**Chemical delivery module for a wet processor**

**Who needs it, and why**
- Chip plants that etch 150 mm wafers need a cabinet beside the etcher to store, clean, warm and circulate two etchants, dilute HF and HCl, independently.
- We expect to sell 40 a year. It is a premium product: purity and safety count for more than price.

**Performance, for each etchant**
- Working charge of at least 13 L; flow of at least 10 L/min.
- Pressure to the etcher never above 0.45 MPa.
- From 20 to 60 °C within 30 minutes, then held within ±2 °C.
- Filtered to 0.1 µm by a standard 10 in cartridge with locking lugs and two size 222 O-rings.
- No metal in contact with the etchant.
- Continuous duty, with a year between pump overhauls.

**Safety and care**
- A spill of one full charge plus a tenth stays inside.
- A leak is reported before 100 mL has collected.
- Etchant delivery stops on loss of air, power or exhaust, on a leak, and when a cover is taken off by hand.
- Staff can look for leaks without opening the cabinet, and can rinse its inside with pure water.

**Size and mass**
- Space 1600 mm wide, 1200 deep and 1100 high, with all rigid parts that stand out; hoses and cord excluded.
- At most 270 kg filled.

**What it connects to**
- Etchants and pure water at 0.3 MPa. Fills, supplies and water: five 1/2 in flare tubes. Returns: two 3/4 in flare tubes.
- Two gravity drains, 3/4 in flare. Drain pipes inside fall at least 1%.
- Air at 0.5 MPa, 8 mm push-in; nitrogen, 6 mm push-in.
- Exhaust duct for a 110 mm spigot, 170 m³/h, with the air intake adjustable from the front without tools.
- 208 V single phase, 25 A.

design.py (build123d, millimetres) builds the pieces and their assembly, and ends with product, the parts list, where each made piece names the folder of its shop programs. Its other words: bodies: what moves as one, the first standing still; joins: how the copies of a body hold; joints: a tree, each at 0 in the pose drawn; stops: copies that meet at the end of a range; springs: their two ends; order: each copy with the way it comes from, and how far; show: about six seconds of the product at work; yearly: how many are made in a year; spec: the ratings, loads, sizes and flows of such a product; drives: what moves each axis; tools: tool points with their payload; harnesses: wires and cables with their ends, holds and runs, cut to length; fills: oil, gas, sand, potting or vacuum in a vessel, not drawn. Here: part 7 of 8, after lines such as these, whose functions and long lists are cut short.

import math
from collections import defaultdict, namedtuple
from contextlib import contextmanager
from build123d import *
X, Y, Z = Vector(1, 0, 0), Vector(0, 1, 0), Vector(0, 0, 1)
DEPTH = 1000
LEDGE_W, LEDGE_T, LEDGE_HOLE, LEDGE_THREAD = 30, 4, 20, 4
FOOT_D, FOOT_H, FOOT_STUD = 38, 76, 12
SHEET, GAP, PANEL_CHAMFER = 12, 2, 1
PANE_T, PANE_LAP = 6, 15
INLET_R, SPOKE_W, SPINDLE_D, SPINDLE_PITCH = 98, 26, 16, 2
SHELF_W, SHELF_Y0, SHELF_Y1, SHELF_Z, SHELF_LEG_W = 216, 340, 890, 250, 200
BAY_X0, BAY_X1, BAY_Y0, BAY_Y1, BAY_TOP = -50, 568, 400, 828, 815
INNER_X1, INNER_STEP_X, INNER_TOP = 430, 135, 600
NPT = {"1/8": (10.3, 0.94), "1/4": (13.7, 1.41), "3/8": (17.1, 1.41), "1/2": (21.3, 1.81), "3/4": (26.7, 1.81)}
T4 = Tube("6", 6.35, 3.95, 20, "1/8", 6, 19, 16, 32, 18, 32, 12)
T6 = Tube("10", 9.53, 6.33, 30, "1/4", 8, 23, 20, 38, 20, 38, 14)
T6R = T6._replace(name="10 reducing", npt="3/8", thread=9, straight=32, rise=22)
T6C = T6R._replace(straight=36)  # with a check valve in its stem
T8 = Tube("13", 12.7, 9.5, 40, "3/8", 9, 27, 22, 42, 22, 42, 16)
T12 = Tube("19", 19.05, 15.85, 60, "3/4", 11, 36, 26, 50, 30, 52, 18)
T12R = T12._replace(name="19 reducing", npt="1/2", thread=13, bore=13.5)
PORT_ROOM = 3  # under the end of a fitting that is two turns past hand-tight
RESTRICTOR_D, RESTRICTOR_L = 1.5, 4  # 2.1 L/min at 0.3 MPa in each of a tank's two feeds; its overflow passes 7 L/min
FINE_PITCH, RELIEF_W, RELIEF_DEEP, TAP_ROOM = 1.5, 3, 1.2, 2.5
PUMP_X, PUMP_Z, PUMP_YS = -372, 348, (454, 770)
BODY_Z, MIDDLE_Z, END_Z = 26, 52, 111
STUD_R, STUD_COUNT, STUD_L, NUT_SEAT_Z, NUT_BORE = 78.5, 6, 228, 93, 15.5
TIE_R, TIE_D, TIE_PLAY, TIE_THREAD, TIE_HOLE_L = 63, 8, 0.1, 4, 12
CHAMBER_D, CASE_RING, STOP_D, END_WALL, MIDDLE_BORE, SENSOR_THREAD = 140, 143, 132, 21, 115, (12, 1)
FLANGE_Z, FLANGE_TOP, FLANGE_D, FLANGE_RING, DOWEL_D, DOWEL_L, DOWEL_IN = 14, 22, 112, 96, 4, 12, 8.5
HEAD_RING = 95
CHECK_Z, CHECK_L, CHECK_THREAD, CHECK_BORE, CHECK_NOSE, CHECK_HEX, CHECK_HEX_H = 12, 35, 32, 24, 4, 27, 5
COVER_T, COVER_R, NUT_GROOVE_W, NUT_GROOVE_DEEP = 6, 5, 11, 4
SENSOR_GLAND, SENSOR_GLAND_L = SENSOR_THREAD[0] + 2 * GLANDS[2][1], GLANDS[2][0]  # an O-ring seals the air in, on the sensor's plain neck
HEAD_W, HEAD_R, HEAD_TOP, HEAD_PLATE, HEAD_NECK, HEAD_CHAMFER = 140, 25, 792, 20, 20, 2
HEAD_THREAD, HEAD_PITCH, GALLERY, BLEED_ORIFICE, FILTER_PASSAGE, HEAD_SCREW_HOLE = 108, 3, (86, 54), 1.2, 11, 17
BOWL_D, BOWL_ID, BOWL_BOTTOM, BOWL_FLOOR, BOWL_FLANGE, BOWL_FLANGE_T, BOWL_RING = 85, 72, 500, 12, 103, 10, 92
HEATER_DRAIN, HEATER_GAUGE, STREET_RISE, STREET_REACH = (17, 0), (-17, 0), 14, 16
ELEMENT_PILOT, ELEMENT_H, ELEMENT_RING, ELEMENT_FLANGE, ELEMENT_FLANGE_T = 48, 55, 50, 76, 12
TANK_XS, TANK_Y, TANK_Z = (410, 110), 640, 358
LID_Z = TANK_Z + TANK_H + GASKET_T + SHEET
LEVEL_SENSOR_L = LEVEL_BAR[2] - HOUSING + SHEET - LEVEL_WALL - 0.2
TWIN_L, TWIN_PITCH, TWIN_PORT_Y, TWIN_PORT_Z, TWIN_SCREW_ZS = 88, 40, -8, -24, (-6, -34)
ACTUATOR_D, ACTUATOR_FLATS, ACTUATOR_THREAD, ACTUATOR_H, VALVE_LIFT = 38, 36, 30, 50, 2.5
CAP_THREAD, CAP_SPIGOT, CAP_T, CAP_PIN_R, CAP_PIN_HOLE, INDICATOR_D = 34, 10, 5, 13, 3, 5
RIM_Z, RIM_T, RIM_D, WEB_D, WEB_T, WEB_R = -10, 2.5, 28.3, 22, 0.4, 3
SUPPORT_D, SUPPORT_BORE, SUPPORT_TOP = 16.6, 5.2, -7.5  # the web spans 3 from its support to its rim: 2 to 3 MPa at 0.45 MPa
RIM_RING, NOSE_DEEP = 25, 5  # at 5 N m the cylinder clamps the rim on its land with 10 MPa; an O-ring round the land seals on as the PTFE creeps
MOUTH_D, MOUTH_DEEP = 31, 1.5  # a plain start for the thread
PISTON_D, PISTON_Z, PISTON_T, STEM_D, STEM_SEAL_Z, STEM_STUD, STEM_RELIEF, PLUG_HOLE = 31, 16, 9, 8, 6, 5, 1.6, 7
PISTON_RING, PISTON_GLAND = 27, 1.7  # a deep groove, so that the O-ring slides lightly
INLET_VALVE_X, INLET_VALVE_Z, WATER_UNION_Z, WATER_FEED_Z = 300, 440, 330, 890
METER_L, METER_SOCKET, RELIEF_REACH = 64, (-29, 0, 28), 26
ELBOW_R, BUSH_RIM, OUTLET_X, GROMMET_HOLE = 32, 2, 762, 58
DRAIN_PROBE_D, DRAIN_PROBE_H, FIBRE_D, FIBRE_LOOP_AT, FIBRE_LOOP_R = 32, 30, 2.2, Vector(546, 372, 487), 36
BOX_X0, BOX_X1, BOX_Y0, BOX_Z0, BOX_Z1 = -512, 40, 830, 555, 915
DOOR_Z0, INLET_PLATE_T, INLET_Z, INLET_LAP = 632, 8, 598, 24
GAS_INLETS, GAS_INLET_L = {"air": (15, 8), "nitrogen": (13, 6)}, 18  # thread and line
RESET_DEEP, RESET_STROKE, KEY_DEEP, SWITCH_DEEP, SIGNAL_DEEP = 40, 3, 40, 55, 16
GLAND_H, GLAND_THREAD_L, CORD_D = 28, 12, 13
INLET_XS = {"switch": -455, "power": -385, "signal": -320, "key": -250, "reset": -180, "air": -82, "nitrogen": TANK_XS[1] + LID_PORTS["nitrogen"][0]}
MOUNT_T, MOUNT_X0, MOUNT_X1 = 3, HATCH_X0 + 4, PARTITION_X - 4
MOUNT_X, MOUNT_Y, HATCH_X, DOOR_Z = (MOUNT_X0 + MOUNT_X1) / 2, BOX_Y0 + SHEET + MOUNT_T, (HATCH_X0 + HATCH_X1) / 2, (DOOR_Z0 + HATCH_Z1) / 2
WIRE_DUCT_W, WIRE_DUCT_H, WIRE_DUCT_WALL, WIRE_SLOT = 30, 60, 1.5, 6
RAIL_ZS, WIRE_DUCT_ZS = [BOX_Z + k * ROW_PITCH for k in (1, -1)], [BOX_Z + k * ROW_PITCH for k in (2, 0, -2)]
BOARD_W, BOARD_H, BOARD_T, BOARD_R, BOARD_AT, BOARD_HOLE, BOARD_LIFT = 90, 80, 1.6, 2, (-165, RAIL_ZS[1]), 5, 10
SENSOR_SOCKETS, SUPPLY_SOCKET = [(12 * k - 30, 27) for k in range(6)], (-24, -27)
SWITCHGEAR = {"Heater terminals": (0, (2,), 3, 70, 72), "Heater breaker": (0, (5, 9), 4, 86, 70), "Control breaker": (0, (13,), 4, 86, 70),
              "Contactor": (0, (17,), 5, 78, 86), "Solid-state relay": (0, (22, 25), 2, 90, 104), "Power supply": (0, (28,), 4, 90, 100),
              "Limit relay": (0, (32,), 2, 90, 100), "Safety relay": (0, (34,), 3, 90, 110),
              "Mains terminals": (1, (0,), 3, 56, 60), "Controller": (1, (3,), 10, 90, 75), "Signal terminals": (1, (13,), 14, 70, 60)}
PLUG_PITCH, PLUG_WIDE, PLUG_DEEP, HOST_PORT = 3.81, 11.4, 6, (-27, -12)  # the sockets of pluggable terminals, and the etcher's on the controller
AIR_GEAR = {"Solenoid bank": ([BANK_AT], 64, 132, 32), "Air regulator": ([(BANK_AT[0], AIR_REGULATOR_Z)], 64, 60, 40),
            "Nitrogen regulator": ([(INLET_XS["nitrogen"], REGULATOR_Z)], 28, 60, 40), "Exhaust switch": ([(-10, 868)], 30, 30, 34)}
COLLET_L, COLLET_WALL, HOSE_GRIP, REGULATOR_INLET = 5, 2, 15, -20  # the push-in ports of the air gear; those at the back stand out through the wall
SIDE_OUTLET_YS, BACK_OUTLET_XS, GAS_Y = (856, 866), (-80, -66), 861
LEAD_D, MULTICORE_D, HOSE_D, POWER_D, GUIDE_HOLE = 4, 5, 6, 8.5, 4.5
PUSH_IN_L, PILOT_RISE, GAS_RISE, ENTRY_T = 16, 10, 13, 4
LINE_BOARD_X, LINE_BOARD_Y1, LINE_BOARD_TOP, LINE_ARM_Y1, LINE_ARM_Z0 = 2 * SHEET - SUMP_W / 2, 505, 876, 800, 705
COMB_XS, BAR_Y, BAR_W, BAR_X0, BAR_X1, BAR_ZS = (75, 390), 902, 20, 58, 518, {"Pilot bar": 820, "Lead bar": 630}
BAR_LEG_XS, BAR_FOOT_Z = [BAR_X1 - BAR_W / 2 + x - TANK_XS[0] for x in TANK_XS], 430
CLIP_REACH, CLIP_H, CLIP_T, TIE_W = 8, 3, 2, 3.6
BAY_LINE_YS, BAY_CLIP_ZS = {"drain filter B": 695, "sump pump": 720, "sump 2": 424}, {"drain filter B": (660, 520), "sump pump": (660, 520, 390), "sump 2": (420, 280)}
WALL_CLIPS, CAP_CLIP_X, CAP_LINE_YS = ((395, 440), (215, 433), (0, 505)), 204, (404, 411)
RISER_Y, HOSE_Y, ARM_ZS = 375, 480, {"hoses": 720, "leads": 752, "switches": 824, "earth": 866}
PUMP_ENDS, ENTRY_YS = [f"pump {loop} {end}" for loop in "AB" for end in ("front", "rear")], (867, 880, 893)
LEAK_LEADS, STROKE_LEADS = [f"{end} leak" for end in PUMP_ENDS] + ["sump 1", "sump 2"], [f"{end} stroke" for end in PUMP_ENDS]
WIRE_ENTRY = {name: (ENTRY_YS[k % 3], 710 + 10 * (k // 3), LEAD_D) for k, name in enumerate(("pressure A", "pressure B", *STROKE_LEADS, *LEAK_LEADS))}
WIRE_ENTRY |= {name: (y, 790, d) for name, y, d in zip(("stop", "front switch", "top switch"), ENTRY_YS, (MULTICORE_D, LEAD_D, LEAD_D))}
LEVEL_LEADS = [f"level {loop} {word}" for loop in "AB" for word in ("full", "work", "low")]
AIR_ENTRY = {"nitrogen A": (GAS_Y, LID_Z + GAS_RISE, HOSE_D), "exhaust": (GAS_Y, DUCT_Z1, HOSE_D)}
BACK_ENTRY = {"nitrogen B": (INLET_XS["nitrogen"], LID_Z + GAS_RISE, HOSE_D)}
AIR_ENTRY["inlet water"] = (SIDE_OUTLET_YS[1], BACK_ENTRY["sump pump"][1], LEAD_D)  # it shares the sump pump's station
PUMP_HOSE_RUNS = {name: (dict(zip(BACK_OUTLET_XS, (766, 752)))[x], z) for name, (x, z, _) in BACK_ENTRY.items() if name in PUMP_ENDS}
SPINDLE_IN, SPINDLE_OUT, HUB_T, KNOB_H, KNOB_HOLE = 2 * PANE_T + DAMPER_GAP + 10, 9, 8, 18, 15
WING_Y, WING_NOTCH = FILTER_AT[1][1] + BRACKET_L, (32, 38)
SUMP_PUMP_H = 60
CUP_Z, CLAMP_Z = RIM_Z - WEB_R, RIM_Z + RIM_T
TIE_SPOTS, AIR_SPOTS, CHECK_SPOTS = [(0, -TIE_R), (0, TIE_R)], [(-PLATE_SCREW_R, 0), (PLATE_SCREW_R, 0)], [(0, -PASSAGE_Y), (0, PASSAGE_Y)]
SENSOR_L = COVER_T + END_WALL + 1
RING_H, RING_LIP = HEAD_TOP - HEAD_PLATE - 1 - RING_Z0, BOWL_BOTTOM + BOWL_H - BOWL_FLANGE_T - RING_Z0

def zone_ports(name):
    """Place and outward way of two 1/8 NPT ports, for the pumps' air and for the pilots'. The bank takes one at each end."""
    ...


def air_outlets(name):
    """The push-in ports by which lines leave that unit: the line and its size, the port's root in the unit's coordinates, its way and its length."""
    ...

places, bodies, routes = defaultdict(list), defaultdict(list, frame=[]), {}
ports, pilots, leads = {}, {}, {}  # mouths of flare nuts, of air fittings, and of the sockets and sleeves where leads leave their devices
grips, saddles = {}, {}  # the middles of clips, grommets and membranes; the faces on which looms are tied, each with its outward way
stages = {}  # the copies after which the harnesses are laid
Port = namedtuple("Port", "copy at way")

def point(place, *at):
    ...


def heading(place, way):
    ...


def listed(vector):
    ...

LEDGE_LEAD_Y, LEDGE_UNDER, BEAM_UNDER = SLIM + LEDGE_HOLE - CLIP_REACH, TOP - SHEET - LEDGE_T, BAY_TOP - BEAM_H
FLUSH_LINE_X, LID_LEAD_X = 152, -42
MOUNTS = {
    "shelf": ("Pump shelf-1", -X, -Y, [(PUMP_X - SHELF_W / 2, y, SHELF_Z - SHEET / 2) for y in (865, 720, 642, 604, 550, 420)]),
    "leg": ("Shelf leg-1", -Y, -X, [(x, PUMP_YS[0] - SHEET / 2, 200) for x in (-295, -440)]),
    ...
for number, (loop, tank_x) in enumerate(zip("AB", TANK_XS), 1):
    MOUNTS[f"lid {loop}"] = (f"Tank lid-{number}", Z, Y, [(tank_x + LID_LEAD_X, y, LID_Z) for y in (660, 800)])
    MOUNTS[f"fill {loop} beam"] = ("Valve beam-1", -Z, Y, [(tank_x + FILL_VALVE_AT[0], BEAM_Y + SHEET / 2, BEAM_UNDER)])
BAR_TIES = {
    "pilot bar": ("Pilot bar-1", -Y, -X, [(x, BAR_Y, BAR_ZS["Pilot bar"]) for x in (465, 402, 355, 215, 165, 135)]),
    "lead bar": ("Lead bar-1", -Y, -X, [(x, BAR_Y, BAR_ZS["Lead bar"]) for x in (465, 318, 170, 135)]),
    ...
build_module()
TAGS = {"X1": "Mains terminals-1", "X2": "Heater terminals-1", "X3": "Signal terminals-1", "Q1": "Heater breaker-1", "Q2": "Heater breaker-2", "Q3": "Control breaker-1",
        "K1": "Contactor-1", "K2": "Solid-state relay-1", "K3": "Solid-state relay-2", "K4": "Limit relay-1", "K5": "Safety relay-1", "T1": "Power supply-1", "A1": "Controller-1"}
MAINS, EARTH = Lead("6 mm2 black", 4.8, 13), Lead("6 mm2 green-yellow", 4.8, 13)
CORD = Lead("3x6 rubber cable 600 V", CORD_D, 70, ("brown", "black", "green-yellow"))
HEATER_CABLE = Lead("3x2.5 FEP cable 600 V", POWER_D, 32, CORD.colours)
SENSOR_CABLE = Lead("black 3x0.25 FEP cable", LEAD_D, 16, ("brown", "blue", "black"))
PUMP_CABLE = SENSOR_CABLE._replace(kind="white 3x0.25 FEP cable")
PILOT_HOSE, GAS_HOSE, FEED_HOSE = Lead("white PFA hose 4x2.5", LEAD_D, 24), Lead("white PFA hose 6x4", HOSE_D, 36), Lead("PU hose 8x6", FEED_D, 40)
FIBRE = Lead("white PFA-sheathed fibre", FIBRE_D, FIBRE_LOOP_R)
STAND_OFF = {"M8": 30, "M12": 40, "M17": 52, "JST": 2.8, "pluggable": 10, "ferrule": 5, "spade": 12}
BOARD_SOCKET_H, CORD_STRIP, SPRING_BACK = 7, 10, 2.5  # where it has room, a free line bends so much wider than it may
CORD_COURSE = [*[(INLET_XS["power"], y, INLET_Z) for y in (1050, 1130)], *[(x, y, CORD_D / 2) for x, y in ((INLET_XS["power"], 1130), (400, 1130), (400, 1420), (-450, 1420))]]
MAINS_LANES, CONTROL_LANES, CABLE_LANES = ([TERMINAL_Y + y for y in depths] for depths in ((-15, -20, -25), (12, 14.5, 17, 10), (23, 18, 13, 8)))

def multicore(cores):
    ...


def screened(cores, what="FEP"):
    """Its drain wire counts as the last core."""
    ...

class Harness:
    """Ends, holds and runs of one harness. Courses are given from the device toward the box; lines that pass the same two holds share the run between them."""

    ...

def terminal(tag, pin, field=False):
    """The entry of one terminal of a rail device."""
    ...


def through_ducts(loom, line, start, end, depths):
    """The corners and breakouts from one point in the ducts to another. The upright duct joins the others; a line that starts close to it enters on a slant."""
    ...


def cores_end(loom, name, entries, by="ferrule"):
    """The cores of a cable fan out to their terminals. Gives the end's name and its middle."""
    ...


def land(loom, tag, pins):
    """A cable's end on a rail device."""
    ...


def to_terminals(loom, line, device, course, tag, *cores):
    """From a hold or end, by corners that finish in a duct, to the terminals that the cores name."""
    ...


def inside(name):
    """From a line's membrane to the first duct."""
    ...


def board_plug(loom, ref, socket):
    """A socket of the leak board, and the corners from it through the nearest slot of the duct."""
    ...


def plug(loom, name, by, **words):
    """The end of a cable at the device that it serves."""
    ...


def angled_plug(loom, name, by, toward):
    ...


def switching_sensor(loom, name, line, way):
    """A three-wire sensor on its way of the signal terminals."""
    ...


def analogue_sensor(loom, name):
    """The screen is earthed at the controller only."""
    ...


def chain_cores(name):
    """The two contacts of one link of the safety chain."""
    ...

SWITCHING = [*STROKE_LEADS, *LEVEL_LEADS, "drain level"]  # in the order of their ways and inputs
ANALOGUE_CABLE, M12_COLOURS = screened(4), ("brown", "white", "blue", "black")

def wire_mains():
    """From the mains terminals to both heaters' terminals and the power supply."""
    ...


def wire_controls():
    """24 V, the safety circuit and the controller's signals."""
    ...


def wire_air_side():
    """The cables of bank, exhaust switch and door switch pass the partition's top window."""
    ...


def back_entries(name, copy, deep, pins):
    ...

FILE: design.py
def wire_inlets():
    """The cord, and what leads from the inlet plate over the lowest duct to the terminals. The cord's earth core is its longest;
    the two that stay live while the main switch is off are sleeved."""
    face, over = Vector(INLET_XS["power"], DEPTH + INLET_PLATE_T, INLET_Z), WIRE_DUCT_ZS[2] + WIRE_DUCT_W / 2 + 4
    switch, strip = back_entries("switch", "Main switch-1", SWITCH_DEEP, "1234"), face - Y * (GLAND_THREAD_L + CORD_STRIP)
    grips["gland"] = Port("Power gland-1", face + Y * (GLAND_H - 8), -Y)
    with Harness("Supply", "inlets") as loom:
        loom.entry["ends"] |= {"fab": {"by": "open", "at": listed(CORD_COURSE[-1]), "out": listed(X)}, "jacket": {"by": "strip", "at": listed(strip), "along": listed(-Y)}}
        loom.mouths |= {"fab": (Vector(CORD_COURSE[-1]), X), "jacket": (strip, -Y)}
        loom.lead(CORD, "fab", *CORD_COURSE[-2::-1], "gland")
        loom.entry["runs"].append(["gland", (grips["gland"].at - strip).length, "jacket"])
        loom.cable(CORD, "fab", "jacket", ("line L1", 1, 1, 19.6), ("line L2", 2, 2, 19.6), ("PE", 3, 3, 0))
        for pole, turn_y in ((1, 918), (2, 928)):
            inlet, outlet, feed = switch[str(2 * pole - 1)], switch[str(2 * pole)], terminal("X1", f"L{pole}")
            ends = [loom.end(name, port, "ferrule") for name, port in ((f"main switch:{2 * pole - 1}", inlet), (f"main switch:{2 * pole}", outlet), (f"X1:L{pole}", feed))]
            loom.lead(MAINS, "jacket", (strip.X, turn_y, strip.Z - 3), (inlet.at.X, turn_y, inlet.at.Z), ends[0], dressed=True, cover="orange sleeve")
            loom.lead(MAINS, ends[1], (feed.at.X, feed.at.Y, outlet.at.Z), ends[2], dressed=True)
            loom.entry["wires"] += [[f"line L{pole}", f"jacket.{pole}", f"{ends[0]}.1", f"6 mm2 {CORD.colours[pole - 1]}", 19.6],
                                    [f"L{pole}", f"{ends[1]}.1", f"{ends[2]}.1", MAINS.kind, 19.6]]
        earth = terminal("X1", "PE")
        loom.lead(EARTH, "jacket", strip - Y * 20, (strip.X + 16, 940, over + 8), (earth.at.X, 925, over + 2), (earth.at.X, earth.at.Y, over + 2),
                  loom.end("X1:PE", earth, "ferrule"), dressed=True)
        loom.entry["wires"].append(["PE", "jacket.3", "X1:PE.1", EARTH.kind, 0])
    with Harness("Inlet plate", "inlets") as loom:
        for name, copy, deep, by, cores in (
                ("signal", "Signal socket-1", SIGNAL_DEEP, "solder", chain_cores("etcher")),
                ("key", "Key switch-1", KEY_DEEP, "ferrule", [("service zone", 11, "25a", 0.21), ("run feed", 12, "25b", 0.21), ("service feed", 14, "25c", 0.21),
                                                              ("24V", 23, "26a", 0.005), ("key at service", 24, "26b", 0.005)]),
                ("reset", "Reset switch-1", RESET_DEEP, "ferrule", [("start ready", 13, "28a", 0.02), ("reset", 14, "28b", 0.02)])):
            cores_end(loom, name, back_entries(name, copy, deep, [core[1] for core in cores]), by)
            (end, port), line = land(loom, "X3", [core[2] for core in cores]), multicore(len(cores))
            loom.lead(line, name, (port.at.X, MOUNT_Y + WIRE_DUCT_H + 12, over), (port.at.X, port.at.Y, over - 2), end, dressed=True)
            loom.cable(line, name, end, *cores)
        line = screened(4, "twisted-pair RS-485")
        first, _ = cores_end(loom, "commands", back_entries("signal", "Signal socket-1", SIGNAL_DEEP, (7, 8, 9, 10)), "solder")
        last = loom.end("A1:host", Port(TAGS["A1"], point(places["Controller"][0], *HOST_PORT, SWITCHGEAR["Controller"][4]), Y), f"pluggable {PLUG_PITCH} 4", row=listed(X))
        loom.lead(line, first, *[at + way * 28 for at, way in (loom.mouths[first], loom.mouths[last])], last)
        loom.cable(line, first, last, ("RS-485 A", 7, 1, 0.03), ("RS-485 B", 8, 2, 0.03), ("RS-485 common", 9, 3, 0), ("screen", 10, 4, 0))
    with Harness("Gas feeds", "inlets") as loom:
        for gas, line in (("air", FEED_HOSE), ("nitrogen", GAS_HOSE)):
            x, (((_, z),), _, _, deep) = INLET_XS[gas], AIR_GEAR[f"{gas.title()} regulator"]
            hose(loom, line, f"{gas} inlet", Port(f"{gas.title()} inlet-1", Vector(x, face.Y - GAS_INLET_L, INLET_Z), -Y),
                 f"{gas} regulator", Port(f"{gas.title()} regulator-1", Vector(x, BOX_Y0 + SHEET + deep + COLLET_L, z + REGULATOR_INLET), Y))


def ties(row, first=1):
    """The holds of a row, from that one on."""
    return [f"{row} {k}" for k in range(first, len((MOUNTS | BAR_TIES)[row][3]) + 1)]


def clips(name):
    return [hold for hold in grips if hold.startswith(f"{name} clip")]


def left_entry(name, x=LINE_BOARD_X + 6):
    """From the end of the line board into a membrane."""
    at = grips[f"{name} entry"].at
    return (x, at.Y, at.Z), f"{name} entry"


def wire_pumps():
    """The sensors of pumps, heaters and sump: one loom along the pump shelf and up the line board."""
    shelf_x, shelf_z, riser_x = PUMP_X - SHELF_W / 2 - 9, SHELF_Z - SHEET / 2, LINE_BOARD_X + 12
    foot, courses = (riser_x, RISER_Y, 290), {}
    for name, first in (("B rear stroke", 1), ("B rear leak", 2), ("B front leak", 3), ("B front stroke", 4), ("A rear stroke", 5)):
        _, at, way = leads[f"pump {name}"]
        corner = at + way * (STAND_OFF["M8"] + PUMP_CABLE.bend)
        courses[f"pump {name}"] = [corner, (shelf_x, corner.Y, SHELF_Z + 4), *ties("shelf", first), (shelf_x - 2, RISER_Y + 15, shelf_z), foot, *ties("riser", 2)]
    courses["pump A rear leak"] = [(-470, 432, 278), (-510, 410, 278), foot, *ties("riser", 2)]
    courses["pump A front leak"] = [(-443, 353, 277), (-500, 353, 277), foot, *ties("riser", 2)]
    courses["pump A front stroke"] = [(-468, 322, 328), (-478, 335, 288), foot, *ties("riser", 2)]
    for loop, held in zip("AB", (ties("heater wall"), [])):
        at = leads[f"pressure {loop}"].at
        courses[f"pressure {loop}"] = [(at.X, at.Y, 215), *held, (riser_x - 2, RISER_Y, 215), *ties("riser")]
    under_shelf = [*ties("leg"), (-490, 440, 200), (riser_x - 2, RISER_Y + 3, 200), *ties("riser")]
    wall_y, wall = BAY_Y0 - CLIP_H, clips("wall")
    courses["sump 1"] = [(-168, 220, 212), (-235, 240, 212), "well 1", (-235, 440, 185), *under_shelf]
    courses["sump 2"] = [(385, 205, 212), (430, 210, 212), "slope 1", (561, 215, 180), "sump wall 1", (561, 402, 195), *ties("bay edge"), (562, 402, 405), (500, 394, 420),
                         wall[0], (330, wall_y, 436), wall[1], (150, wall_y, 442), (60, wall_y, 455), (38, wall_y, WALL_CLIPS[2][1]), wall[2],
                         (-25, wall_y, WALL_CLIPS[2][1]), (-58, wall_y - 3, 485), *clips("sump 2"), (-55, BAY_LINE_YS["sump 2"], 174), "floor 1", *under_shelf]
    with Harness("Pump loom", "cabinet") as loom:
        for name, course in courses.items():
            line, by = {"pump": (PUMP_CABLE, "M8 4"), "sump": (SENSOR_CABLE, "lead"), "pressure": (ANALOGUE_CABLE, "M12 5")}[name.split()[0]]
            loom.lead(line, plug(loom, name, by), *course, (riser_x, RISER_Y, ARM_ZS["leads"]), *ties("arm"), *left_entry(name))
        for loop in "AB":
            analogue_sensor(loom, f"pressure {loop}")
        for name in STROKE_LEADS:
            switching_sensor(loom, name, PUMP_CABLE, SWITCHING.index(name) + 1)
        for k, (name, socket) in enumerate(zip(LEAK_LEADS, SENSOR_SOCKETS), 1):
            line, (entry, start), (*bends, last) = PUMP_CABLE if "pump" in name else SENSOR_CABLE, inside(name), board_plug(loom, f"J{k}", socket)
            corners = through_ducts(loom, line, Vector(start), last, CABLE_LANES)
            loom.lead(line, entry, *corners, *bends[::-1], f"J{k}", dressed=True)
            loom.cable(line, name, f"J{k}", ("+24V", 1, 1, 0.015), ("GND", 3, 3, 0.02), (f"IN{k}", 4, 2, 0.007))


def wire_heaters():
    """The heaters' cables lie on the line board's top edge, well above the sensors' loom. The frame's earth enters with them."""
    swing_x = LINE_BOARD_X - SHEET - 7
    with Harness("Heater loom", "cabinet") as loom:
        for k, loop in enumerate("AB", 1):
            name, cores = f"heater {loop}", [(f"heater {loop} L1", 1, f"{loop}1", 9.6), (f"heater {loop} L2", 2, f"{loop}2", 9.6), ("PE", 3, f"{loop}PE", 0)]
            (end, port), entry = land(loom, "X2", [core[2] for core in cores]), grips[f"{name} entry"].at
            loom.lead(HEATER_CABLE, angled_plug(loom, name, "M17 3", 1.5 * Y - X), (LINE_BOARD_X + 9, leads[name].at.Y + 60, LINE_BOARD_TOP + 10), *ties("ridge", k),
                      *left_entry(name, swing_x), (port.at.X, (2 * port.at.Y + entry.Y) / 3, entry.Z), end)
            loom.cable(HEATER_CABLE, name, end, *cores)
            name = plug(loom, f"cut-out {loop}", "M12 8")
            top = leads[name].at + Z * 76
            loom.lead(screened(6), name, top, (LINE_BOARD_X - SHEET / 2, top.Y + 70, LINE_BOARD_TOP + 14), *ties("ridge", k), *left_entry(name, swing_x))
            cores = [(f"element {loop} {word}", pin, f"{k}{level}", 0.005) for pin, (word, level) in enumerate(zip(("feed", "sense", "return", "thermostat in", "thermostat out"), "abcde"), 1)]
            to_terminals(loom, screened(6), name, inside(name), "K4", *cores, ("screen", 8, f"{k}s", 0))
    with Harness("Frame earth", "cabinet") as loom:
        lug, port, entry = leads["earth"], terminal("X2", "PE1", True), grips["earth entry"].at
        loom.lead(EARTH, loom.end("frame", lug._replace(copy="Earth boss-1"), "ring M4", drawn=lug.copy),
                  (LINE_BOARD_X + 8, lug.at.Y, ARM_ZS["earth"]), *ties("earth arm"), *left_entry("earth"))
        loom.lead(EARTH, "earth entry", (port.at.X, port.at.Y, entry.Z), loom.end("X2:PE1", port, "ferrule"), dressed=True)
        loom.entry["wires"].append(["PE", "frame.1", "X2:PE1.1", EARTH.kind, 0])


def wire_switches():
    """The stop button's cable hangs in a loop, so that the left panel can be drawn off and unplugged."""
    with Harness("Safety loom", "cabinet") as loom:
        ledge, held = ties("ledge"), clips("ledge")
        loom.lead(multicore(4), plug(loom, "front switch", "lead"), (461, 58, 900), (445, 50, 977), *ledge[:2], held[0], ledge[2], held[1], ledge[3], held[2],
                  (-500, LEDGE_LEAD_Y, 981), (-530, 50, 938), (-566, 70, 941), "rail 1", "nose 1", *ties("switch arm"), *left_entry("front switch"))
        at, entry = leads["stop"].at, grips["stop entry"].at
        loom.lead(multicore(6), plug(loom, "stop", "M12 8", after=stages["left panel"]), *[(at.X, y, z) for y, z in ((285, at.Z), (285, 700), (345, 700), (345, entry.Z))],
                  *ties("stop arm"), *left_entry("stop", at.X))
        loom.lead(multicore(4), plug(loom, "top switch", "lead"), (-519, 925, 925), "box side 1", (-542, ENTRY_YS[2], WIRE_ENTRY["top switch"][1]), "top switch entry")
        to_terminals(loom, multicore(6), "stop", inside("stop"), "X3", *chain_cores("stop"), ("24V", 5, "17c", 0.21), ("service feed", 6, "18c", 0.21))
        for name in ("front switch", "top switch"):
            to_terminals(loom, multicore(4), name, inside(name), "X3", *chain_cores(name))


def wire_tanks():
    """The tanks' leads gather on the lower bar, and pass the air side of the box to the lowest duct."""
    loom_y, bar_z = BAR_Y - 5, BAR_ZS["Lead bar"]
    with Harness("Tank loom", "cabinet") as loom:
        for loop, tank_x, leg_x, first in zip("AB", TANK_XS, BAR_LEG_XS, (1, 3)):
            x, z, probe, meter = tank_x + LID_LEAD_X, LID_Z + 8, leads[f"temperature {loop}"].at, leads[f"flow {loop}"].at
            for name, course in ((f"temperature {loop}", [probe + Z * 74, (x + 22, 580, 761), (x + 6, 615, z), *ties(f"lid {loop}")]),
                                 (f"flow {loop}", [(meter.X, meter.Y, z), f"lid {loop} 2"])):
                entry = grips[f"{name} entry"].at
                onward = [(x, 830, z), (x, loom_y, bar_z), *ties("lead bar", 2)] if loop == "A" else [(x, entry.Y, z - 3), (x + 2, entry.Y, entry.Z)]
                loom.lead(ANALOGUE_CABLE, plug(loom, name, "M12 5"), *course, *onward, f"{name} entry")
                analogue_sensor(loom, name)
            for k, word in enumerate(("low", "work", "full"), 1):
                name = f"level {loop} {word}"
                loom.lead(SENSOR_CABLE, angled_plug(loom, name, "M12 4", X + Z), *ties(f"level {loop} leg", k), (leg_x, loom_y, bar_z), *ties("lead bar", first), f"{name} entry")
        at = leads["drain level"].at
        loom.lead(SENSOR_CABLE, plug(loom, "drain level", "lead"), (BAY_X1 + 7, at.Y + 10, at.Z), *ties("bay side"),
                  (BAY_X1 + 7, 850, at.Z), (540, loom_y - 8, bar_z), *ties("lead bar"), "drain level entry")
        for name in (*LEVEL_LEADS, "drain level"):
            switching_sensor(loom, name, SENSOR_CABLE, SWITCHING.index(name) + 1)
    with Harness("Drain fibre", "cabinet") as loom:
        coil = [FIBRE_LOOP_AT + Vector(i * FIBRE_LOOP_R, y, k * FIBRE_LOOP_R) for i, y, k in ((-1, -12, 1), (1, 0, 1), (1, 0, -1), (-1, 6, -1))]
        amplifier = leads["fibre"]
        loom.lead(FIBRE, plug(loom, "drain probe", "lead"), *coil[:2], "fibre coil 1", *coil[2:], amplifier.at + amplifier.way * FIBRE_LOOP_R, loom.end("amplifier", amplifier, "fitting"))
        loom.cable(FIBRE, "drain probe", "amplifier")


def hose(loom, line, first, start, last, end, *course):
    """It is pushed in to the stops of both fittings."""
    for name, port in ((first, start), (last, end)):
        loom.end(name, port, "fitting", PUSH_IN_L - line.d if "elbow" in port.copy else HOSE_GRIP)
    loom.lead(line, first, *course, last)
    loom.cable(line, first, last)


def pipe_air():
    """A loop leads from the regulator to the top of the bank, and a straight link to its bottom. Outside the box the lines run in three looms."""
    with Harness("Bank feeds", "box") as loom:
        for zone in ("pumps", "pilots"):
            start, end = pilots[f"Air regulator {zone}"], pilots[f"Solenoid bank {zone}"]
            hose(loom, FEED_HOSE, f"regulator {zone}", start, f"bank {zone}", end, *[port.at + Y * 62 for port in (start, end) if zone == "pumps"])
    outlets = {name: Port(f"{unit}-1", point(places[unit][0], *(at + way * long)), heading(places[unit][0], way)) for unit in AIR_GEAR for name, _, at, way, long in air_outlets(unit)}
    front_y, edge_y, high, low = BAR_Y - 5, BAR_Y + SHEET / 2, BAR_ZS["Pilot bar"], BAR_ZS["Lead bar"] + BAR_W / 2 + 4
    valves = {"supply B": [(130, SIDE_OUTLET_YS[0], 800)], "recirculate B": [(90, SIDE_OUTLET_YS[0], 764)], "exhaust": []}
    for name, first in (("supply A", 2), ("recirculate A", 3)):
        valves[name] = [(pilots[name].at.X, front_y, high), *ties("pilot bar", first)]
    for loop, water_x, water_tie, fill_tie in (("A", 245, 4, 1), ("B", 204, 5, 5)):
        fill_x = pilots[f"fill {loop}"].at.X
        valves[f"water {loop}"] = [(water_x, 728, 824), (water_x, front_y, high), *ties("pilot bar", water_tie)]
        valves[f"fill {loop}"] = [f"fill {loop} beam 1", (fill_x, 770, BEAM_UNDER - 7), (fill_x, front_y, high), *ties("pilot bar", fill_tie)]
        valves[f"dump {loop}"] = [f"dump {loop} grommet", (BAR_X1 + 4, edge_y, grips[f"dump {loop} grommet"].at.Z), *ties("dump leg"),
                                  (BAR_X1 + 6, edge_y, low - 16), (BAR_X1 - 10, edge_y, low + 1), *ties("air bar")]
    valves["inlet water"] = [(INLET_VALVE_X, 885, 475), (BAR_LEG_XS[1] + 20, 900, 490), "inlet leg 1",
                             (BAR_LEG_XS[1] + 16, edge_y + 12, 605), (BAR_LEG_XS[1] + 14, edge_y + 10, low + 4), *ties("air bar", 4)]
    valves["nitrogen A"] = ["nitrogen lid 1", (pilots["nitrogen A"].at.X, edge_y, low + 4), *ties("air bar", 3)]
    valves["nitrogen B"] = [(INLET_XS["nitrogen"], 740, LID_Z + 35)]
    for name, y in zip(("flush manifold", "flush header"), CAP_LINE_YS):
        at, cap_z = pilots[name].at, INNER_TOP + SHEET + CLIP_H
        valves[name] = [(at.X, at.Y, cap_z + 2), (at.X - 42, y, cap_z), *clips(name), (FLUSH_LINE_X, y, cap_z + 2), (FLUSH_LINE_X, 450, LID_Z + 9), "flush lid 1",
                        "flush beam 1", (FLUSH_LINE_X - 6, 780, 730), (94, *AIR_ENTRY[name][:2])]
    pumps = {"pump A front": [(-397, 450, 447), (-530, HOSE_Y - 10, 470)], "pump A rear": [(-445, 465, 419), (-535, HOSE_Y, 440)],
             "pump B front": [(-470, 600, 376), (-535, HOSE_Y + 20, 450)]}
    for name, course in pumps.items():
        course += [*ties("hose riser"), (LINE_BOARD_X + 11, HOSE_Y, ARM_ZS["hoses"]), *ties("hose arm"), (-450, *PUMP_HOSE_RUNS[name])]
    pumps["pump B rear"] = [(-445, 770, 419), *ties("box back"), (-450, *PUMP_HOSE_RUNS["pump B rear"])]
    for name, course in pumps.items():
        course += [f"{name} grommet 1", f"{name} grommet 2", (BACK_ENTRY[name][0], *PUMP_HOSE_RUNS[name])]
    a, b, wall_x = pilots["drain filter A"].at, pilots["drain filter B"].at, BAY_X0 - CLIP_H
    drains = {"drain filter A": [(a.X, 412, a.Z), (a.X, 448, a.Z), "inner wall 1", (a.X, 420, LID_Z + 8), "filter line 1", (-20, 580, 695), (-58, 660, 745), "bay window 1"],
              "drain filter B": [(b.X, WING_Y, b.Z), (b.X, 590, b.Z), "bay wall 1", (wall_x - 2, BAY_LINE_YS["drain filter B"], 445),
                                 *clips("drain filter B"), (-72, BAY_LINE_YS["drain filter B"], 752)],
              "sump pump": [*ties("pump line"), (wall_x, BAY_LINE_YS["sump pump"], 200), *clips("sump pump"), (-62, BAY_LINE_YS["sump pump"], 738)]}
    for title, courses in (("Valve lines", valves), ("Pump hoses", pumps), ("Drain lines", drains)):
        with Harness(title, "cabinet") as loom:
            for name, course in courses.items():
                line = GAS_HOSE if (AIR_ENTRY | BACK_ENTRY)[name][2] == HOSE_D else PILOT_HOSE
                hose(loom, line, name, pilots[name], f"{name} outlet", outlets[name], *course, *[f"{name} entry"] * (name in AIR_ENTRY))


wire_mains()
wire_controls()
wire_heaters()
wire_air_side()
wire_pumps()
wire_switches()
wire_tanks()
wire_inlets()
pipe_air()


# The pieces

WHITE, CREAM, MILKY, GREY, BLACK = "#f2f1ec plastic", "#e6e2d2 plastic", "#e2e7ee plastic", "#6f7070 plastic", "black plastic"
FRAME_PAINT, STAINLESS = "#ece7ec paint", "stainless steel"


def thread(male, d, pitch, start, end):
    """start and end are points, or heights on the z axis."""
    start, end = (listed(p) if isinstance(p, (tuple, Vector)) else [0, 0, p] for p in (start, end))
    return {"male": male, "d": d, "pitch": pitch, "from": start, "to": end}


def pipe_thread(tube, length=None):
    return thread(True, *NPT[tube.npt], 0, -(length or tube.thread))


def made(material, finish, *threads, **words):
    return {"material": material, "finish": finish, **({"threads": threads} if threads else {}), **words}


def bought(what, material, finish, grams, *threads, **words):
    return {"bought": what, "grams": grams, **made(material, finish, *threads, **words)}


def standard(what, finish=STAINLESS, material="stainless steel 316"):
    return {"bought": what, "finish": finish, "material": material}


def seal_ring(size):
    return {"bought": f"ORING {size}", "material": "rubber FKM", "finish": "black rubber"}


def actuator_seat(x):
    return thread(False, ACTUATOR_THREAD, FINE_PITCH, (x, 0, -MOUTH_DEEP), (x, 0, RIM_Z + TAP_ROOM))


def zone_threads(name):
    return [thread(False, *NPT[T4.npt], at, at - way * (T4.thread + PORT_ROOM)) for at, way in zone_ports(name)]


STEEL, PP, PFA_TUBE = made("mild steel S235", FRAME_PAINT), made("PP", WHITE), made("PFA", MILKY, flexible=True)
PVC, FIRE_SAFE_PP = made("PVC", WHITE), made("PP V0", WHITE)
GUN_UNIT, COCK_UNIT = "PTFE pure-water spray gun with spring-return lever", "PFA quarter-turn stopcock 1/8 NPT x 1/4 in flare with clamp nut"
HINGE_UNIT, LATCH_UNIT = "polyamide hinge 40 x 50", "quarter-turn cam latch, slotted head"
SWITCH_UNIT, STOP_UNIT = "main switch 2-pole 32 A 240 V, lockable, shrouded spring terminals", "emergency stop button for a panel, IP66, latching, 3 NC 24 V, M12 socket"
KEY_UNIT, RESET_UNIT = "key switch M22, two positions, change-over and 1 NO, 24 V", "reset push button M22, spring return, 1 NO 24 V"

pieces = {
    # Frame
    "Post": STEEL,
    "Long rail": STEEL,
    "Side rail": STEEL,
    "Bearer": STEEL,
    "Long ledge": STEEL,
    "Side ledge": STEEL,
    "Short ledge": STEEL,
    "Earth boss": made("stainless steel 316", STAINLESS),
    "Upright ledge": STEEL,
    "Leg": STEEL,
    "Foot plate": STEEL,
    "Tie-down eye": STEEL,
    "Levelling foot": bought(f"levelling foot M{FOOT_STUD}, pad {FOOT_D}", "stainless steel 304", STAINLESS, 170, thread(True, FOOT_STUD, 1.75, 26, FOOT_H)),
    # Panels
    "Access panel": made("PVC", "#dcdbd2 plastic"),
    "Window": made("PVC", "clear", thread(False, SPINDLE_D, SPINDLE_PITCH, 0, PANE_T)),
    "Damper disc": made("PVC", "clear", thread(False, SPINDLE_D, SPINDLE_PITCH, 0, PANE_T)),
    "Damper spindle": made("PVC", GREY, thread(True, SPINDLE_D, SPINDLE_PITCH, -SPINDLE_IN, SPINDLE_OUT)),
    "Damper knob": made("PVC", BLACK, thread(False, SPINDLE_D, SPINDLE_PITCH, 0, SPINDLE_OUT)),
    "Damper hub": made("PVC", BLACK, thread(False, SPINDLE_D, SPINDLE_PITCH, 0, HUB_T)),
    "Top panel": made("PP", CREAM),
    "Left panel": made("PP", CREAM),
    "Right panel": made("PP", CREAM),
    "Service panel": made("PVC", "clear"),
    "Panel batten": PP,
    "Catch pin": PVC,
    "Front skirt": PVC,
    "Rear skirt": PP,
    "Left skirt": PP,
    "Right skirt": PP,
    "Seam skirt": PP,
    "Service skirt": PVC,
    "Header hood": PP,
    "Corner flashing": PVC,
    "Corner angle": PVC,
    "Rear panel": made("PP V0", CREAM),
    "Exhaust collar": PP,
    "Long seal": bought("self-adhesive semi-closed EPDM foam strip 6 x 9, 2 kPa", "foam", "grey rubber", 7),
    "Upright seal": bought("self-adhesive semi-closed EPDM foam strip 6 x 9, 2 kPa, short", "foam", "grey rubber", 5),
    "Side seal": bought("self-adhesive closed-cell EPDM foam strip 9 x 3", "foam", "grey rubber", 3),
    "Panel magnet": bought("sealed pot magnet 16 x 4.5, 40 N, stud M4", "stainless steel 430", STAINLESS, 7, thread(True, LEDGE_THREAD, 0.7, 0, -6)),
    "Panel striker": bought("magnet striker 16, stud M4", "stainless steel 430", STAINLESS, 3, thread(True, 4, 0.7, 0, -6)),
    "Cover switch": bought("coded magnetic safety switch 24 V, two contacts, IP67, potted lead", "PBT-GF30", "yellow plastic", 30),
    "Cover tag": bought("coded tag for a safety switch, stud M4", "PBT-GF30", "yellow plastic", 1, thread(True, 4, 0.7, 0, -6)),
    "Stop station": bought(STOP_UNIT, "PC", "yellow plastic", 140),
    "Stop button": bought(STOP_UNIT, "PC", "red plastic", 20),
    # Sump and tank bay
    "Sump floor": PP,
    "Sump long wall": PP,
    "Sump side wall": PP,
    "Floor pad": PP,
    "Pump shelf": PP,
    "Shelf leg": PP,
    "Inner wall": PP,
    "Wall cap": PP,
    "Bay wall": PP,
    "Right bay wall": PP,
    "Wing wall": PP,
    "Tank shelf": PP,
    "Shelf beam": PP,
    "Tank cleat": PP,
    "Valve beam": PP,
    "Valve pad": PP,
    "Valve bench": PP,
    "Filter bracket": PP,
    "Filter gusset": PP,
    "Heater wall": PP,
    "Sump sensor": bought("optical leak sensor 24 V NPN, PFA prism, potted lead", "PP", "dark grey plastic", 30),
    "Flood sensor": bought("optical leak sensor 24 V NPN, short PFA prism, potted lead", "PP", "dark grey plastic", 30),
    "Sump pump": bought("air-driven miniature diaphragm pump, PP and PTFE, 4 L/min", "PP", "light grey plastic", 260, thread(False, *NPT[T6.npt], SUMP_PUMP_H, SUMP_PUMP_H - 11)),
    # Supports of lines and tubes
    "Line board": PP,
    "Tube hanger": PP,
    "Tube bracket": PP,
    "Line comb": PP,
    "Drain post": PP,
    "Left drain hanger": PP,
    "Right drain hanger": PP,
    "Pilot bar": PP,
    "Lead bar": PP,
    "Tie mount": bought("weld-on PP saddle for a releasable PP cable tie 3.6", "PP", WHITE, 0.6),
    "Adhesive mount": bought("bonded saddle for a PP cable tie 3.6", "PVC", WHITE, 0.9),
    "Riser tie": bought("cable tie 3.6 x 250", "PP", "#8a9a6c plastic", 0.8, flexible=True),
    "Feed tie": bought("cable tie 3.6 x 100", "PP", "#8a9a6c plastic", 0.3, flexible=True),
    "Cable clip": bought("P-clip 4 x 10", "PP", WHITE, 0.3),
    # Tanks
    "Tank floor": PP,
    "Tank front": PP,
    "Tank back": PP,
    "Tank side": PP,
    "Tank lid": PP,
    "Vortex plate": PP,
    "Lid grommet": bought("tube grommet 12.7 x 17 for a 12 wall", "rubber FKM", "black rubber", 3),

    "Overflow check valve": bought("PFA angle check valve 3/4 NPT x 3/4 in flare with clamp nut, FKM duckbill, opens at 0.3 kPa", "PFA", WHITE, 100, pipe_thread(T12)),
    "Level bar": PP,
    "Lid gasket": made("rubber FKM", "black rubber"),
    "Level sensor": bought("capacitive level sensor M18, 24 V PNP, M12 socket", "PBT-GF30", "dark grey plastic", 35, thread(True, 18, 1, 0, -LEVEL_SENSOR_L)),
    "Temperature probe": bought("PFA-sheathed Pt100 probe 6 x 250, 1/4 NPT, M12 socket", "PFA", MILKY, 55, pipe_thread(T6)),
    # Valves
    "Valve body": made("PTFE", WHITE, actuator_seat(0)),
    "Twin valve body": made("PTFE", WHITE, actuator_seat(-TWIN_PITCH / 2), actuator_seat(TWIN_PITCH / 2)),
    "Diaphragm": made("PTFE", WHITE, thread(False, 5, 0.8, CUP_Z, CUP_Z - PLUG_HOLE + 1.2), flexible=True),
    "Web support": made("PVDF", CREAM),
    "Valve cylinder": made("PVDF", CREAM, thread(True, ACTUATOR_THREAD, FINE_PITCH, CLAMP_Z + 0.5, 0), thread(False, CAP_THREAD, FINE_PITCH, ACTUATOR_H, ACTUATOR_H - CAP_SPIGOT - 2)),
    "Valve piston": made("PVDF", CREAM, thread(True, 5, 0.8, CUP_Z - STEM_STUD, SUPPORT_TOP - STEM_RELIEF)),
    "Valve cap": made("PVDF", CREAM, thread(True, CAP_THREAD, FINE_PITCH, ACTUATOR_H - CAP_SPIGOT, ACTUATOR_H - RELIEF_W)),
    "Valve spring": made("stainless steel 304", "#2f5d46 paint"),
    "Piston O-ring": seal_ring(f"{PISTON_RING}x2"),
    "Stem O-ring": seal_ring("5.3x1.5"),
    "Rim O-ring": seal_ring(f"{RIM_RING}x1.5"),
    "Pilot fitting": bought("push-in connector M5 x 4", "PP", WHITE, 2, thread(True, 5, 0.8, 0, -4)),
    "Pilot elbow": bought("push-in swivel elbow M5 x 4", "PP", WHITE, 3, thread(True, 5, 0.8, 0, -4)),
    "Flow meter": bought("PFA ultrasonic flow meter 20 L/min, 24 V, 4 to 20 mA, M12 socket", "PFA", MILKY, 130, pipe_thread(T8), thread(False, *NPT[T8.npt], METER_L, METER_L - 12)),
    "Relief valve": bought("PTFE relief valve, set to 0.4 MPa, flare outlet with clamp nut", "PTFE", WHITE, 120, pipe_thread(T8)),
    # Pumps
    "Pump body": made("PTFE", WHITE, *[thread(False, CHECK_THREAD, FINE_PITCH, (*spot, i * BODY_Z), (*spot, i * (CHECK_Z + TAP_ROOM))) for spot in CHECK_SPOTS for i in (-1, 1)]),
    "Bellows": made("PTFE", WHITE),
    "Flange ring": made("stainless steel 316", STAINLESS),
    "Middle case": PP,
    "End case": PP,
    "Pump cover": PP,
    "Half ring": made("stainless steel 316", STAINLESS),
    "Drive plate": made("stainless steel 316", STAINLESS),
    "Tie rod": made("stainless steel 316", STAINLESS),
    "Load pad": made("stainless steel 316", STAINLESS),
    "Disc spring stack": bought("stack of 15 disc springs 15 x 5.2 x 0.7 in three packs of five, free height 11.7, 2300 N at 10.9", "stainless spring steel 301", STAINLESS, 13),
    "Shoulder screw": bought("shoulder screw 5 x 6, M4", "stainless steel 316", STAINLESS, 3.5, thread(True, TIE_THREAD, 0.7, 0, -8)),
    "Check case": made("PTFE", WHITE, thread(True, CHECK_THREAD, FINE_PITCH, CHECK_NOSE, BODY_Z - CHECK_Z + 1)),
    "Poppet": made("PTFE", WHITE),
    "Pump foot": PP,
    "Poppet spring": bought("PFA-sheathed compression spring 19 x 2, free length 28, 0.3 N/mm", "PFA", MILKY, 3),
    "Case O-ring": seal_ring(f"{CASE_RING}x2"),
    "Flange O-ring": seal_ring(f"{FLANGE_RING}x3"),
    "Head O-ring": seal_ring(f"{HEAD_RING}x2"),
    "Sensor O-ring": seal_ring(f"{SENSOR_THREAD[0]}x2"),
    "Dowel": standard(f"ISO2338 {DOWEL_D}x{DOWEL_L}"),
    "Case stud": standard(f"ROD M5x{STUD_L}"),
    "Stroke sensor": bought("pressure-tight inductive proximity sensor M12, angled, range 4 mm, 24 V PNP, M8 socket", "PBT-GF30", WHITE, 30, thread(True, *SENSOR_THREAD, -COVER_T - SENSOR_GLAND_L, -SENSOR_L)),
    "Leak probe": bought("optical leak probe 1/8 NPT, angled, 24 V NPN, M8 socket", "PFA", MILKY, 8, pipe_thread(T4)),
    "Quick exhaust": bought("quick exhaust valve 1/4 NPT x 6", "PP", WHITE, 16, pipe_thread(T6), thread(False, *NPT[T4.npt], (14, 0, 16), (5, 0, 16))),
    "Silencer": bought("porous PE silencer 1/8 NPT", "HDPE", WHITE, 3, pipe_thread(T4)),
    "Throttle silencer": bought("silencer with throttle knob 1/8 NPT", "PP", BLACK, 18, pipe_thread(T4)),
    # Filters and heaters
    "Filter head": made("PFA", MILKY, thread(True, HEAD_THREAD, HEAD_PITCH, -HEAD_PLATE - HEAD_NECK, -HEAD_PLATE - 2 * HEAD_PITCH)),
    "Filter bowl": made("PFA", MILKY),
    "Filter ring": made("PVDF", WHITE, thread(False, HEAD_THREAD, HEAD_PITCH, RING_H, RING_LIP + 2 * HEAD_PITCH)),
    "Cartridge": bought("PTFE filter cartridge 10 in, 0.1 um, 222 end with locking lugs", "PTFE", WHITE, 420),
    "Cartridge O-ring": seal_ring("38x3.5"),
    "Bowl O-ring": seal_ring(f"{BOWL_RING}x3"),
    "Heater foot": made("PVDF", CREAM),
    "Heater head": made("PVDF", CREAM),
    "Heater shell": made("PVDF", CREAM),
    "Heating element": bought("PFA-sheathed flanged heater 208 V 2000 W with Pt100, thermostat and thermal fuse, M17 and M12 sockets", "PFA", "dark grey plastic", 850),
    "Element O-ring": seal_ring(f"{ELEMENT_RING}x3"),
    "Pressure sensor": bought("PFA pressure transducer 0.6 MPa, 24 V, 4 to 20 mA, 1/4 NPT, M12 socket", "PFA", MILKY, 60, pipe_thread(T6)),
    # Drains and duct
    "Drain manifold": made("PVC", GREY),
    "Drain header": made("PVC", GREY),
    "Header cap": made("PVC", GREY),
    "Header boss": made("PVC", GREY),
    "Small header boss": made("PVC", GREY),
    "Manifold stand": PP,
    "Header stand": PP,
    "Pipe strap": PP,
    "Manifold cap": bought("PVC socket cap 1-1/2 in schedule 80", "PVC", GREY, 80),
    "Drain elbow": bought("PVC socket elbow 1-1/2 in schedule 80", "PVC", GREY, 180),
    "Drain bush": bought("PVC reducing bush 1-1/2 in spigot x 3/4 NPT", "PVC", GREY, 42, thread(False, *NPT[T12.npt], -BUSH_RIM, T12.thread)),
    "Pipe grommet": bought("pipe wall seal 48 x 58", "rubber EPDM", "black rubber", 20),
    "Breather": bought("air admittance valve 3/8 NPT", "PP", WHITE, 40, pipe_thread(T8)),
    "Drain probe": bought("fibre-optic liquid probe, PFA prism, 3/8 NPT", "PFA", WHITE, 45, pipe_thread(T8)),
    "Fibre amplifier": bought("fibre-optic amplifier 24 V PNP, IP67, potted lead", "PC", "dark grey plastic", 35),
    "Sample cock": bought(COCK_UNIT, "PFA", WHITE, 32, pipe_thread(T4)),
    "Cock plug": bought(COCK_UNIT, "PFA", WHITE, 5),
    "Duct stub": PP,
    "Duct riser": PP,
    "Duct cross": PP,
    "Duct tail": PP,
    "Duct rest": PP,
    "Duct boss": PP,
    "Gauge boss": PP,
    "Duct elbow": bought("PP socket elbow 1-1/2 in", "PP", WHITE, 115),
    # Spray gun
    "Gun bracket": PP,
    "Gun hook": PP,
    "Union bracket": PP,
    "Spray gun": bought(GUN_UNIT, "PTFE", CREAM, 220),
    "Gun lever": bought(GUN_UNIT, "PTFE", CREAM, 14),
    "Coiled hose": bought("coiled PFA hose 3/8 in, 5.5 m", "PFA", MILKY, 470, flexible=True),
    # Tubes and flare fittings
    "Suction tube A": PFA_TUBE,
    "Suction tube B": PFA_TUBE,
    "Discharge tube A": PFA_TUBE,
    "Discharge tube B": PFA_TUBE,
    "Riser tube A": PFA_TUBE,
    "Riser tube B": PFA_TUBE,
    "Filtrate tube A": PFA_TUBE,
    "Filtrate tube B": PFA_TUBE,
    "Hot tube A": PFA_TUBE,
    "Hot tube B": PFA_TUBE,
    "Recirculation tube": PFA_TUBE,
    "Relief tube": PFA_TUBE,
    "Supply tube": PFA_TUBE,
    "Return tube": PFA_TUBE,
    "Fill tube": PFA_TUBE,
    "Dip tube": PFA_TUBE,
    "Rinse tube": PFA_TUBE,
    "Dump tube A": PFA_TUBE,
    "Dump tube B": PFA_TUBE,
    "Vent tube A": PFA_TUBE,
    "Vent tube B": PFA_TUBE,
    "Bleed tube A": PFA_TUBE,
    "Bleed tube B": PFA_TUBE,
    "Tank drain tube A": PFA_TUBE,
    "Tank drain tube B": PFA_TUBE,
    "Bowl drain tube A": PFA_TUBE,
    "Bowl drain tube B": PFA_TUBE,
    "Waste tube A": PFA_TUBE,
    "Waste tube B": PFA_TUBE,
    "Sample tube A": PFA_TUBE,
    "Sample tube B": PFA_TUBE,
    "Sump tube": PFA_TUBE,
    "Heater drain tube A": PFA_TUBE,
    "Heater drain tube B": PFA_TUBE,
    "Water feed tube": PFA_TUBE,
    "Overflow link": PFA_TUBE,
    "Overflow tube": PFA_TUBE,
    "Water inlet tube": PFA_TUBE,
    "Water link": PFA_TUBE,
    "Gun feed tube": PFA_TUBE,
    "Flush feed tube": PFA_TUBE,
    "Manifold flush tube": PFA_TUBE,
    "Header flush tube": PFA_TUBE,
    "Connector 6": bought("PFA flare connector 1/4 in x 1/8 NPT with clamp nut", "PFA", WHITE, 12, pipe_thread(T4)),
    "Street elbow": bought("PFA street elbow 1/8 NPT", "PFA", WHITE, 12, pipe_thread(T4), thread(False, *NPT[T4.npt], *[(STREET_REACH - x, 0, STREET_RISE) for x in (0, T4.thread + PORT_ROOM)])),
    "Connector 10": bought("PFA flare connector 3/8 in x 1/4 NPT with clamp nut", "PFA", WHITE, 22, pipe_thread(T6)),
    "Connector 13": bought("PFA flare connector 1/2 in x 3/8 NPT with clamp nut", "PFA", WHITE, 33, pipe_thread(T8)),
    "Orifice connector": bought(f"PFA flare connector 1/2 in x 3/8 NPT with clamp nut and orifice {RESTRICTOR_D}", "PFA", WHITE, 34, pipe_thread(T8)),
    "Flush check valve": bought("PFA poppet check valve 3/8 in flare x 3/8 NPT with clamp nut", "PFA", WHITE, 28, pipe_thread(T6C)),
    "Tube gland 13": bought("PFA bore-through compression connector 1/2 in x 3/8 NPT with clamp nut", "PFA", WHITE, 30, pipe_thread(T8)),
    "Tube gland 19": bought("PFA bore-through compression connector 3/4 in x 3/4 NPT with clamp nut", "PFA", WHITE, 62, pipe_thread(T12)),
    "Connector 19": bought("PFA flare connector 3/4 in x 3/4 NPT with clamp nut", "PFA", WHITE, 68, pipe_thread(T12)),
    "Connector 19 reducing": bought("PFA flare connector 3/4 in x 1/2 NPT with clamp nut", "PFA", WHITE, 62, pipe_thread(T12R)),
    "Elbow 10": bought("PFA flare swivel elbow 3/8 in x 1/4 NPT with clamp nut", "PFA", WHITE, 30, pipe_thread(T6)),
    "Elbow 10 reducing": bought("PFA flare elbow 3/8 in x 3/8 NPT with clamp nut", "PFA", WHITE, 32, pipe_thread(T6R)),
    "Elbow 13": bought("PFA flare elbow 1/2 in x 3/8 NPT with clamp nut", "PFA", WHITE, 42, pipe_thread(T8)),
    "Elbow 19": bought("PFA flare elbow 3/4 in x 3/4 NPT with clamp nut", "PFA", WHITE, 90, pipe_thread(T12)),
    "Elbow 19 reducing": bought("PFA flare elbow 3/4 in x 1/2 NPT with clamp nut", "PFA", WHITE, 85, pipe_thread(T12R)),
    "Union 13": bought("PFA flare union 1/2 in with clamp nuts", "PFA", MILKY, 55),
    "Tee 10": bought("PFA flare tee 3/8 in with clamp nuts", "PFA", WHITE, 55),
    "Tee 19": bought("PFA flare tee 3/4 in with clamp nuts", "PFA", WHITE, 160),
    "Bulkhead union 10": bought("PFA flare bulkhead union 3/8 in with clamp nuts", "PFA", WHITE, 55, thread(True, T6.nut + 3, 1.5, 0, -SHEET - 6)),
    "Bulkhead union 13": bought("PFA flare bulkhead union 1/2 in with clamp nuts", "PFA", WHITE, 80, thread(True, T8.nut + 3, 1.5, 0, -SHEET - 6)),
    "Bulkhead union 19": bought("PFA flare bulkhead union 3/4 in with clamp nuts", "PFA", WHITE, 150, thread(True, T12.nut + 3, 1.5, 0, -SHEET - 6)),
    "Bulkhead nut 10": bought("PVDF lock nut M26 x 1.5", "PVDF", WHITE, 4, thread(False, T6.nut + 3, 1.5, 0, 6)),
    "Bulkhead nut 13": bought("PVDF lock nut M30 x 1.5", "PVDF", WHITE, 5, thread(False, T8.nut + 3, 1.5, 0, 6)),
    "Bulkhead nut 19": bought("PVDF lock nut M39 x 1.5", "PVDF", WHITE, 7, thread(False, T12.nut + 3, 1.5, 0, 6)),
    "Pipe plug": bought("PFA plug 3/8 NPT", "PFA", WHITE, 8, pipe_thread(T8, 8)),
    # Control box
    "Box back": FIRE_SAFE_PP,
    "Box deck": FIRE_SAFE_PP,
    "Box left wall": FIRE_SAFE_PP,
    "Box right wall": FIRE_SAFE_PP,
    "Box partition": FIRE_SAFE_PP,
    "Control door": made("PP V0", CREAM),
    "Inlet plate": FIRE_SAFE_PP,
    "Mounting plate": made("galvanised steel DX51D", "zinc steel"),
    "Leak board": made("FR4", "green plastic"),
    "Board spacer": bought("hexagon spacer M3 x 10, male and female", "PA6", WHITE, 0.4, thread(True, 3, 0.5, 0, -MOUNT_T), thread(False, 3, 0.5, BOARD_LIFT, BOARD_LIFT - 7)),
    "Power rail": bought("DIN rail 35 x 7.5, 342 long", "galvanised steel DX51D", "zinc steel", 125),
    "Control rail": bought("DIN rail 35 x 7.5, 252 long", "galvanised steel DX51D", "zinc steel", 92),
    "End clamp": bought("end clamp for DIN rail, clip-on, with two screws", "PA6", "grey plastic", 14),
    "Top duct": bought("slotted wire duct 30 x 60, 342 long, five fingers broken out", "PVC", GREY, 64),
    "Bottom duct": bought("slotted wire duct 30 x 60, 342 long, 16 fingers broken out", "PVC", GREY, 60),
    "Wire duct": bought("slotted wire duct 30 x 60, 342 long", "PVC", GREY, 65),
    "Upright duct": bought("slotted wire duct 30 x 60, 324 long", "PVC", GREY, 45),
    "Wire duct cover": bought("clip-on cover for wire duct 30, 342 long", "PVC", GREY, 24),
    "Upright duct cover": bought("clip-on cover for wire duct 30, 324 long", "PVC", GREY, 22),
    "Earth lug": bought("angled ring terminal M4, 6 mm2", "copper", "zinc steel", 2.5),
    "Mains terminals": bought("four-conductor rail terminals 6 mm2 41 A, L1 L2 and earth, clip-on", "PA6", "grey plastic", 60),
    "Heater terminals": bought("three-level rail terminals 6 mm2, two of L1 L2 and earth, one of earths, clip-on", "PA6", "grey plastic", 120),
    "Heater breaker": bought("residual-current circuit breaker 2-pole 13 A 30 mA, clip-on", "PA6", "light grey plastic", 210),
    "Control breaker": bought("circuit breaker 2-pole 2 A, clip-on", "PA6", "light grey plastic", 190),
    "Contactor": bought("safety contactor 4-pole 20 A, coil 24 V, clip-on", "PA6", "dark grey plastic", 330),
    "Solid-state relay": bought("solid-state relay 20 A 240 V with heat sink, clip-on", "PA6", BLACK, 260),
    "Power supply": bought("power supply 208 V to 24 V 60 W, clip-on", "PC", "light grey plastic", 300),
    "Limit relay": bought("two-channel temperature limit relay 24 V, clip-on", "PA6", "grey plastic", 140),
    "Safety relay": bought("two-channel safety relay 24 V with monitored manual reset, clip-on", "PA6", "yellow plastic", 190),
    "Controller": bought("programmable controller 24 V, 24 inputs, 8 analogue, 6 outputs, CANopen and RS-485, clip-on", "PC", "dark grey plastic", 480),
    "Signal terminals": bought("three-level push-in terminals, 28 ways, 12 of them with bridged supply levels, clip-on", "PA6", "grey plastic", 330),
    "Solenoid bank": bought("solenoid pilot bank, 10 twin stations in two pressure and two supply zones, 24 V 0.5 W a coil, CANopen node", "aluminium 6061-T6", "light grey plastic", 950, *zone_threads("Solenoid bank")),
    "Air regulator": bought("twin filter regulator with gauges on one push-in inlet, 0.05 to 0.7 MPa", "PBT-GF30", "dark grey plastic", 300, *zone_threads("Air regulator")),
    "Nitrogen regulator": bought("purge regulator with gauge and two throttled outlets, 2 to 20 kPa", "PBT-GF30", "dark grey plastic", 150),
    "Exhaust switch": bought("differential pressure switch 50 to 500 Pa, 24 V", "PBT-GF30", BLACK, 45),
    "Power entry plate": bought("membrane entry plate, 5 ways", "PP", "grey plastic", 12),
    "Wire entry plate": bought("membrane entry plate, 15 ways", "PP", "grey plastic", 24),
    "Air entry plate": bought("membrane entry plate, 14 ways", "PP", "grey plastic", 28),
    "Sensor entry plate": bought("membrane entry plate, 11 ways", "PP", "grey plastic", 12),
    "Power gland": bought("cable gland M25 with strain relief", "PA6", "grey plastic", 20, thread(True, 25, 1.5, 0, -GLAND_THREAD_L)),
    "Signal socket": bought("circular socket, 19 poles, 24 V", "PA6", BLACK, 25, thread(True, 25, 1.5, 0, -SIGNAL_DEEP)),
    "Key switch": bought(KEY_UNIT, "PA6", BLACK, 35, thread(True, 22, 1.5, 0, -16)),
    "Service key": bought(KEY_UNIT, "nickel silver", STAINLESS, 20),
    "Reset switch": bought(RESET_UNIT, "PA6", BLACK, 25, thread(True, 22, 1.5, 0, -16)),
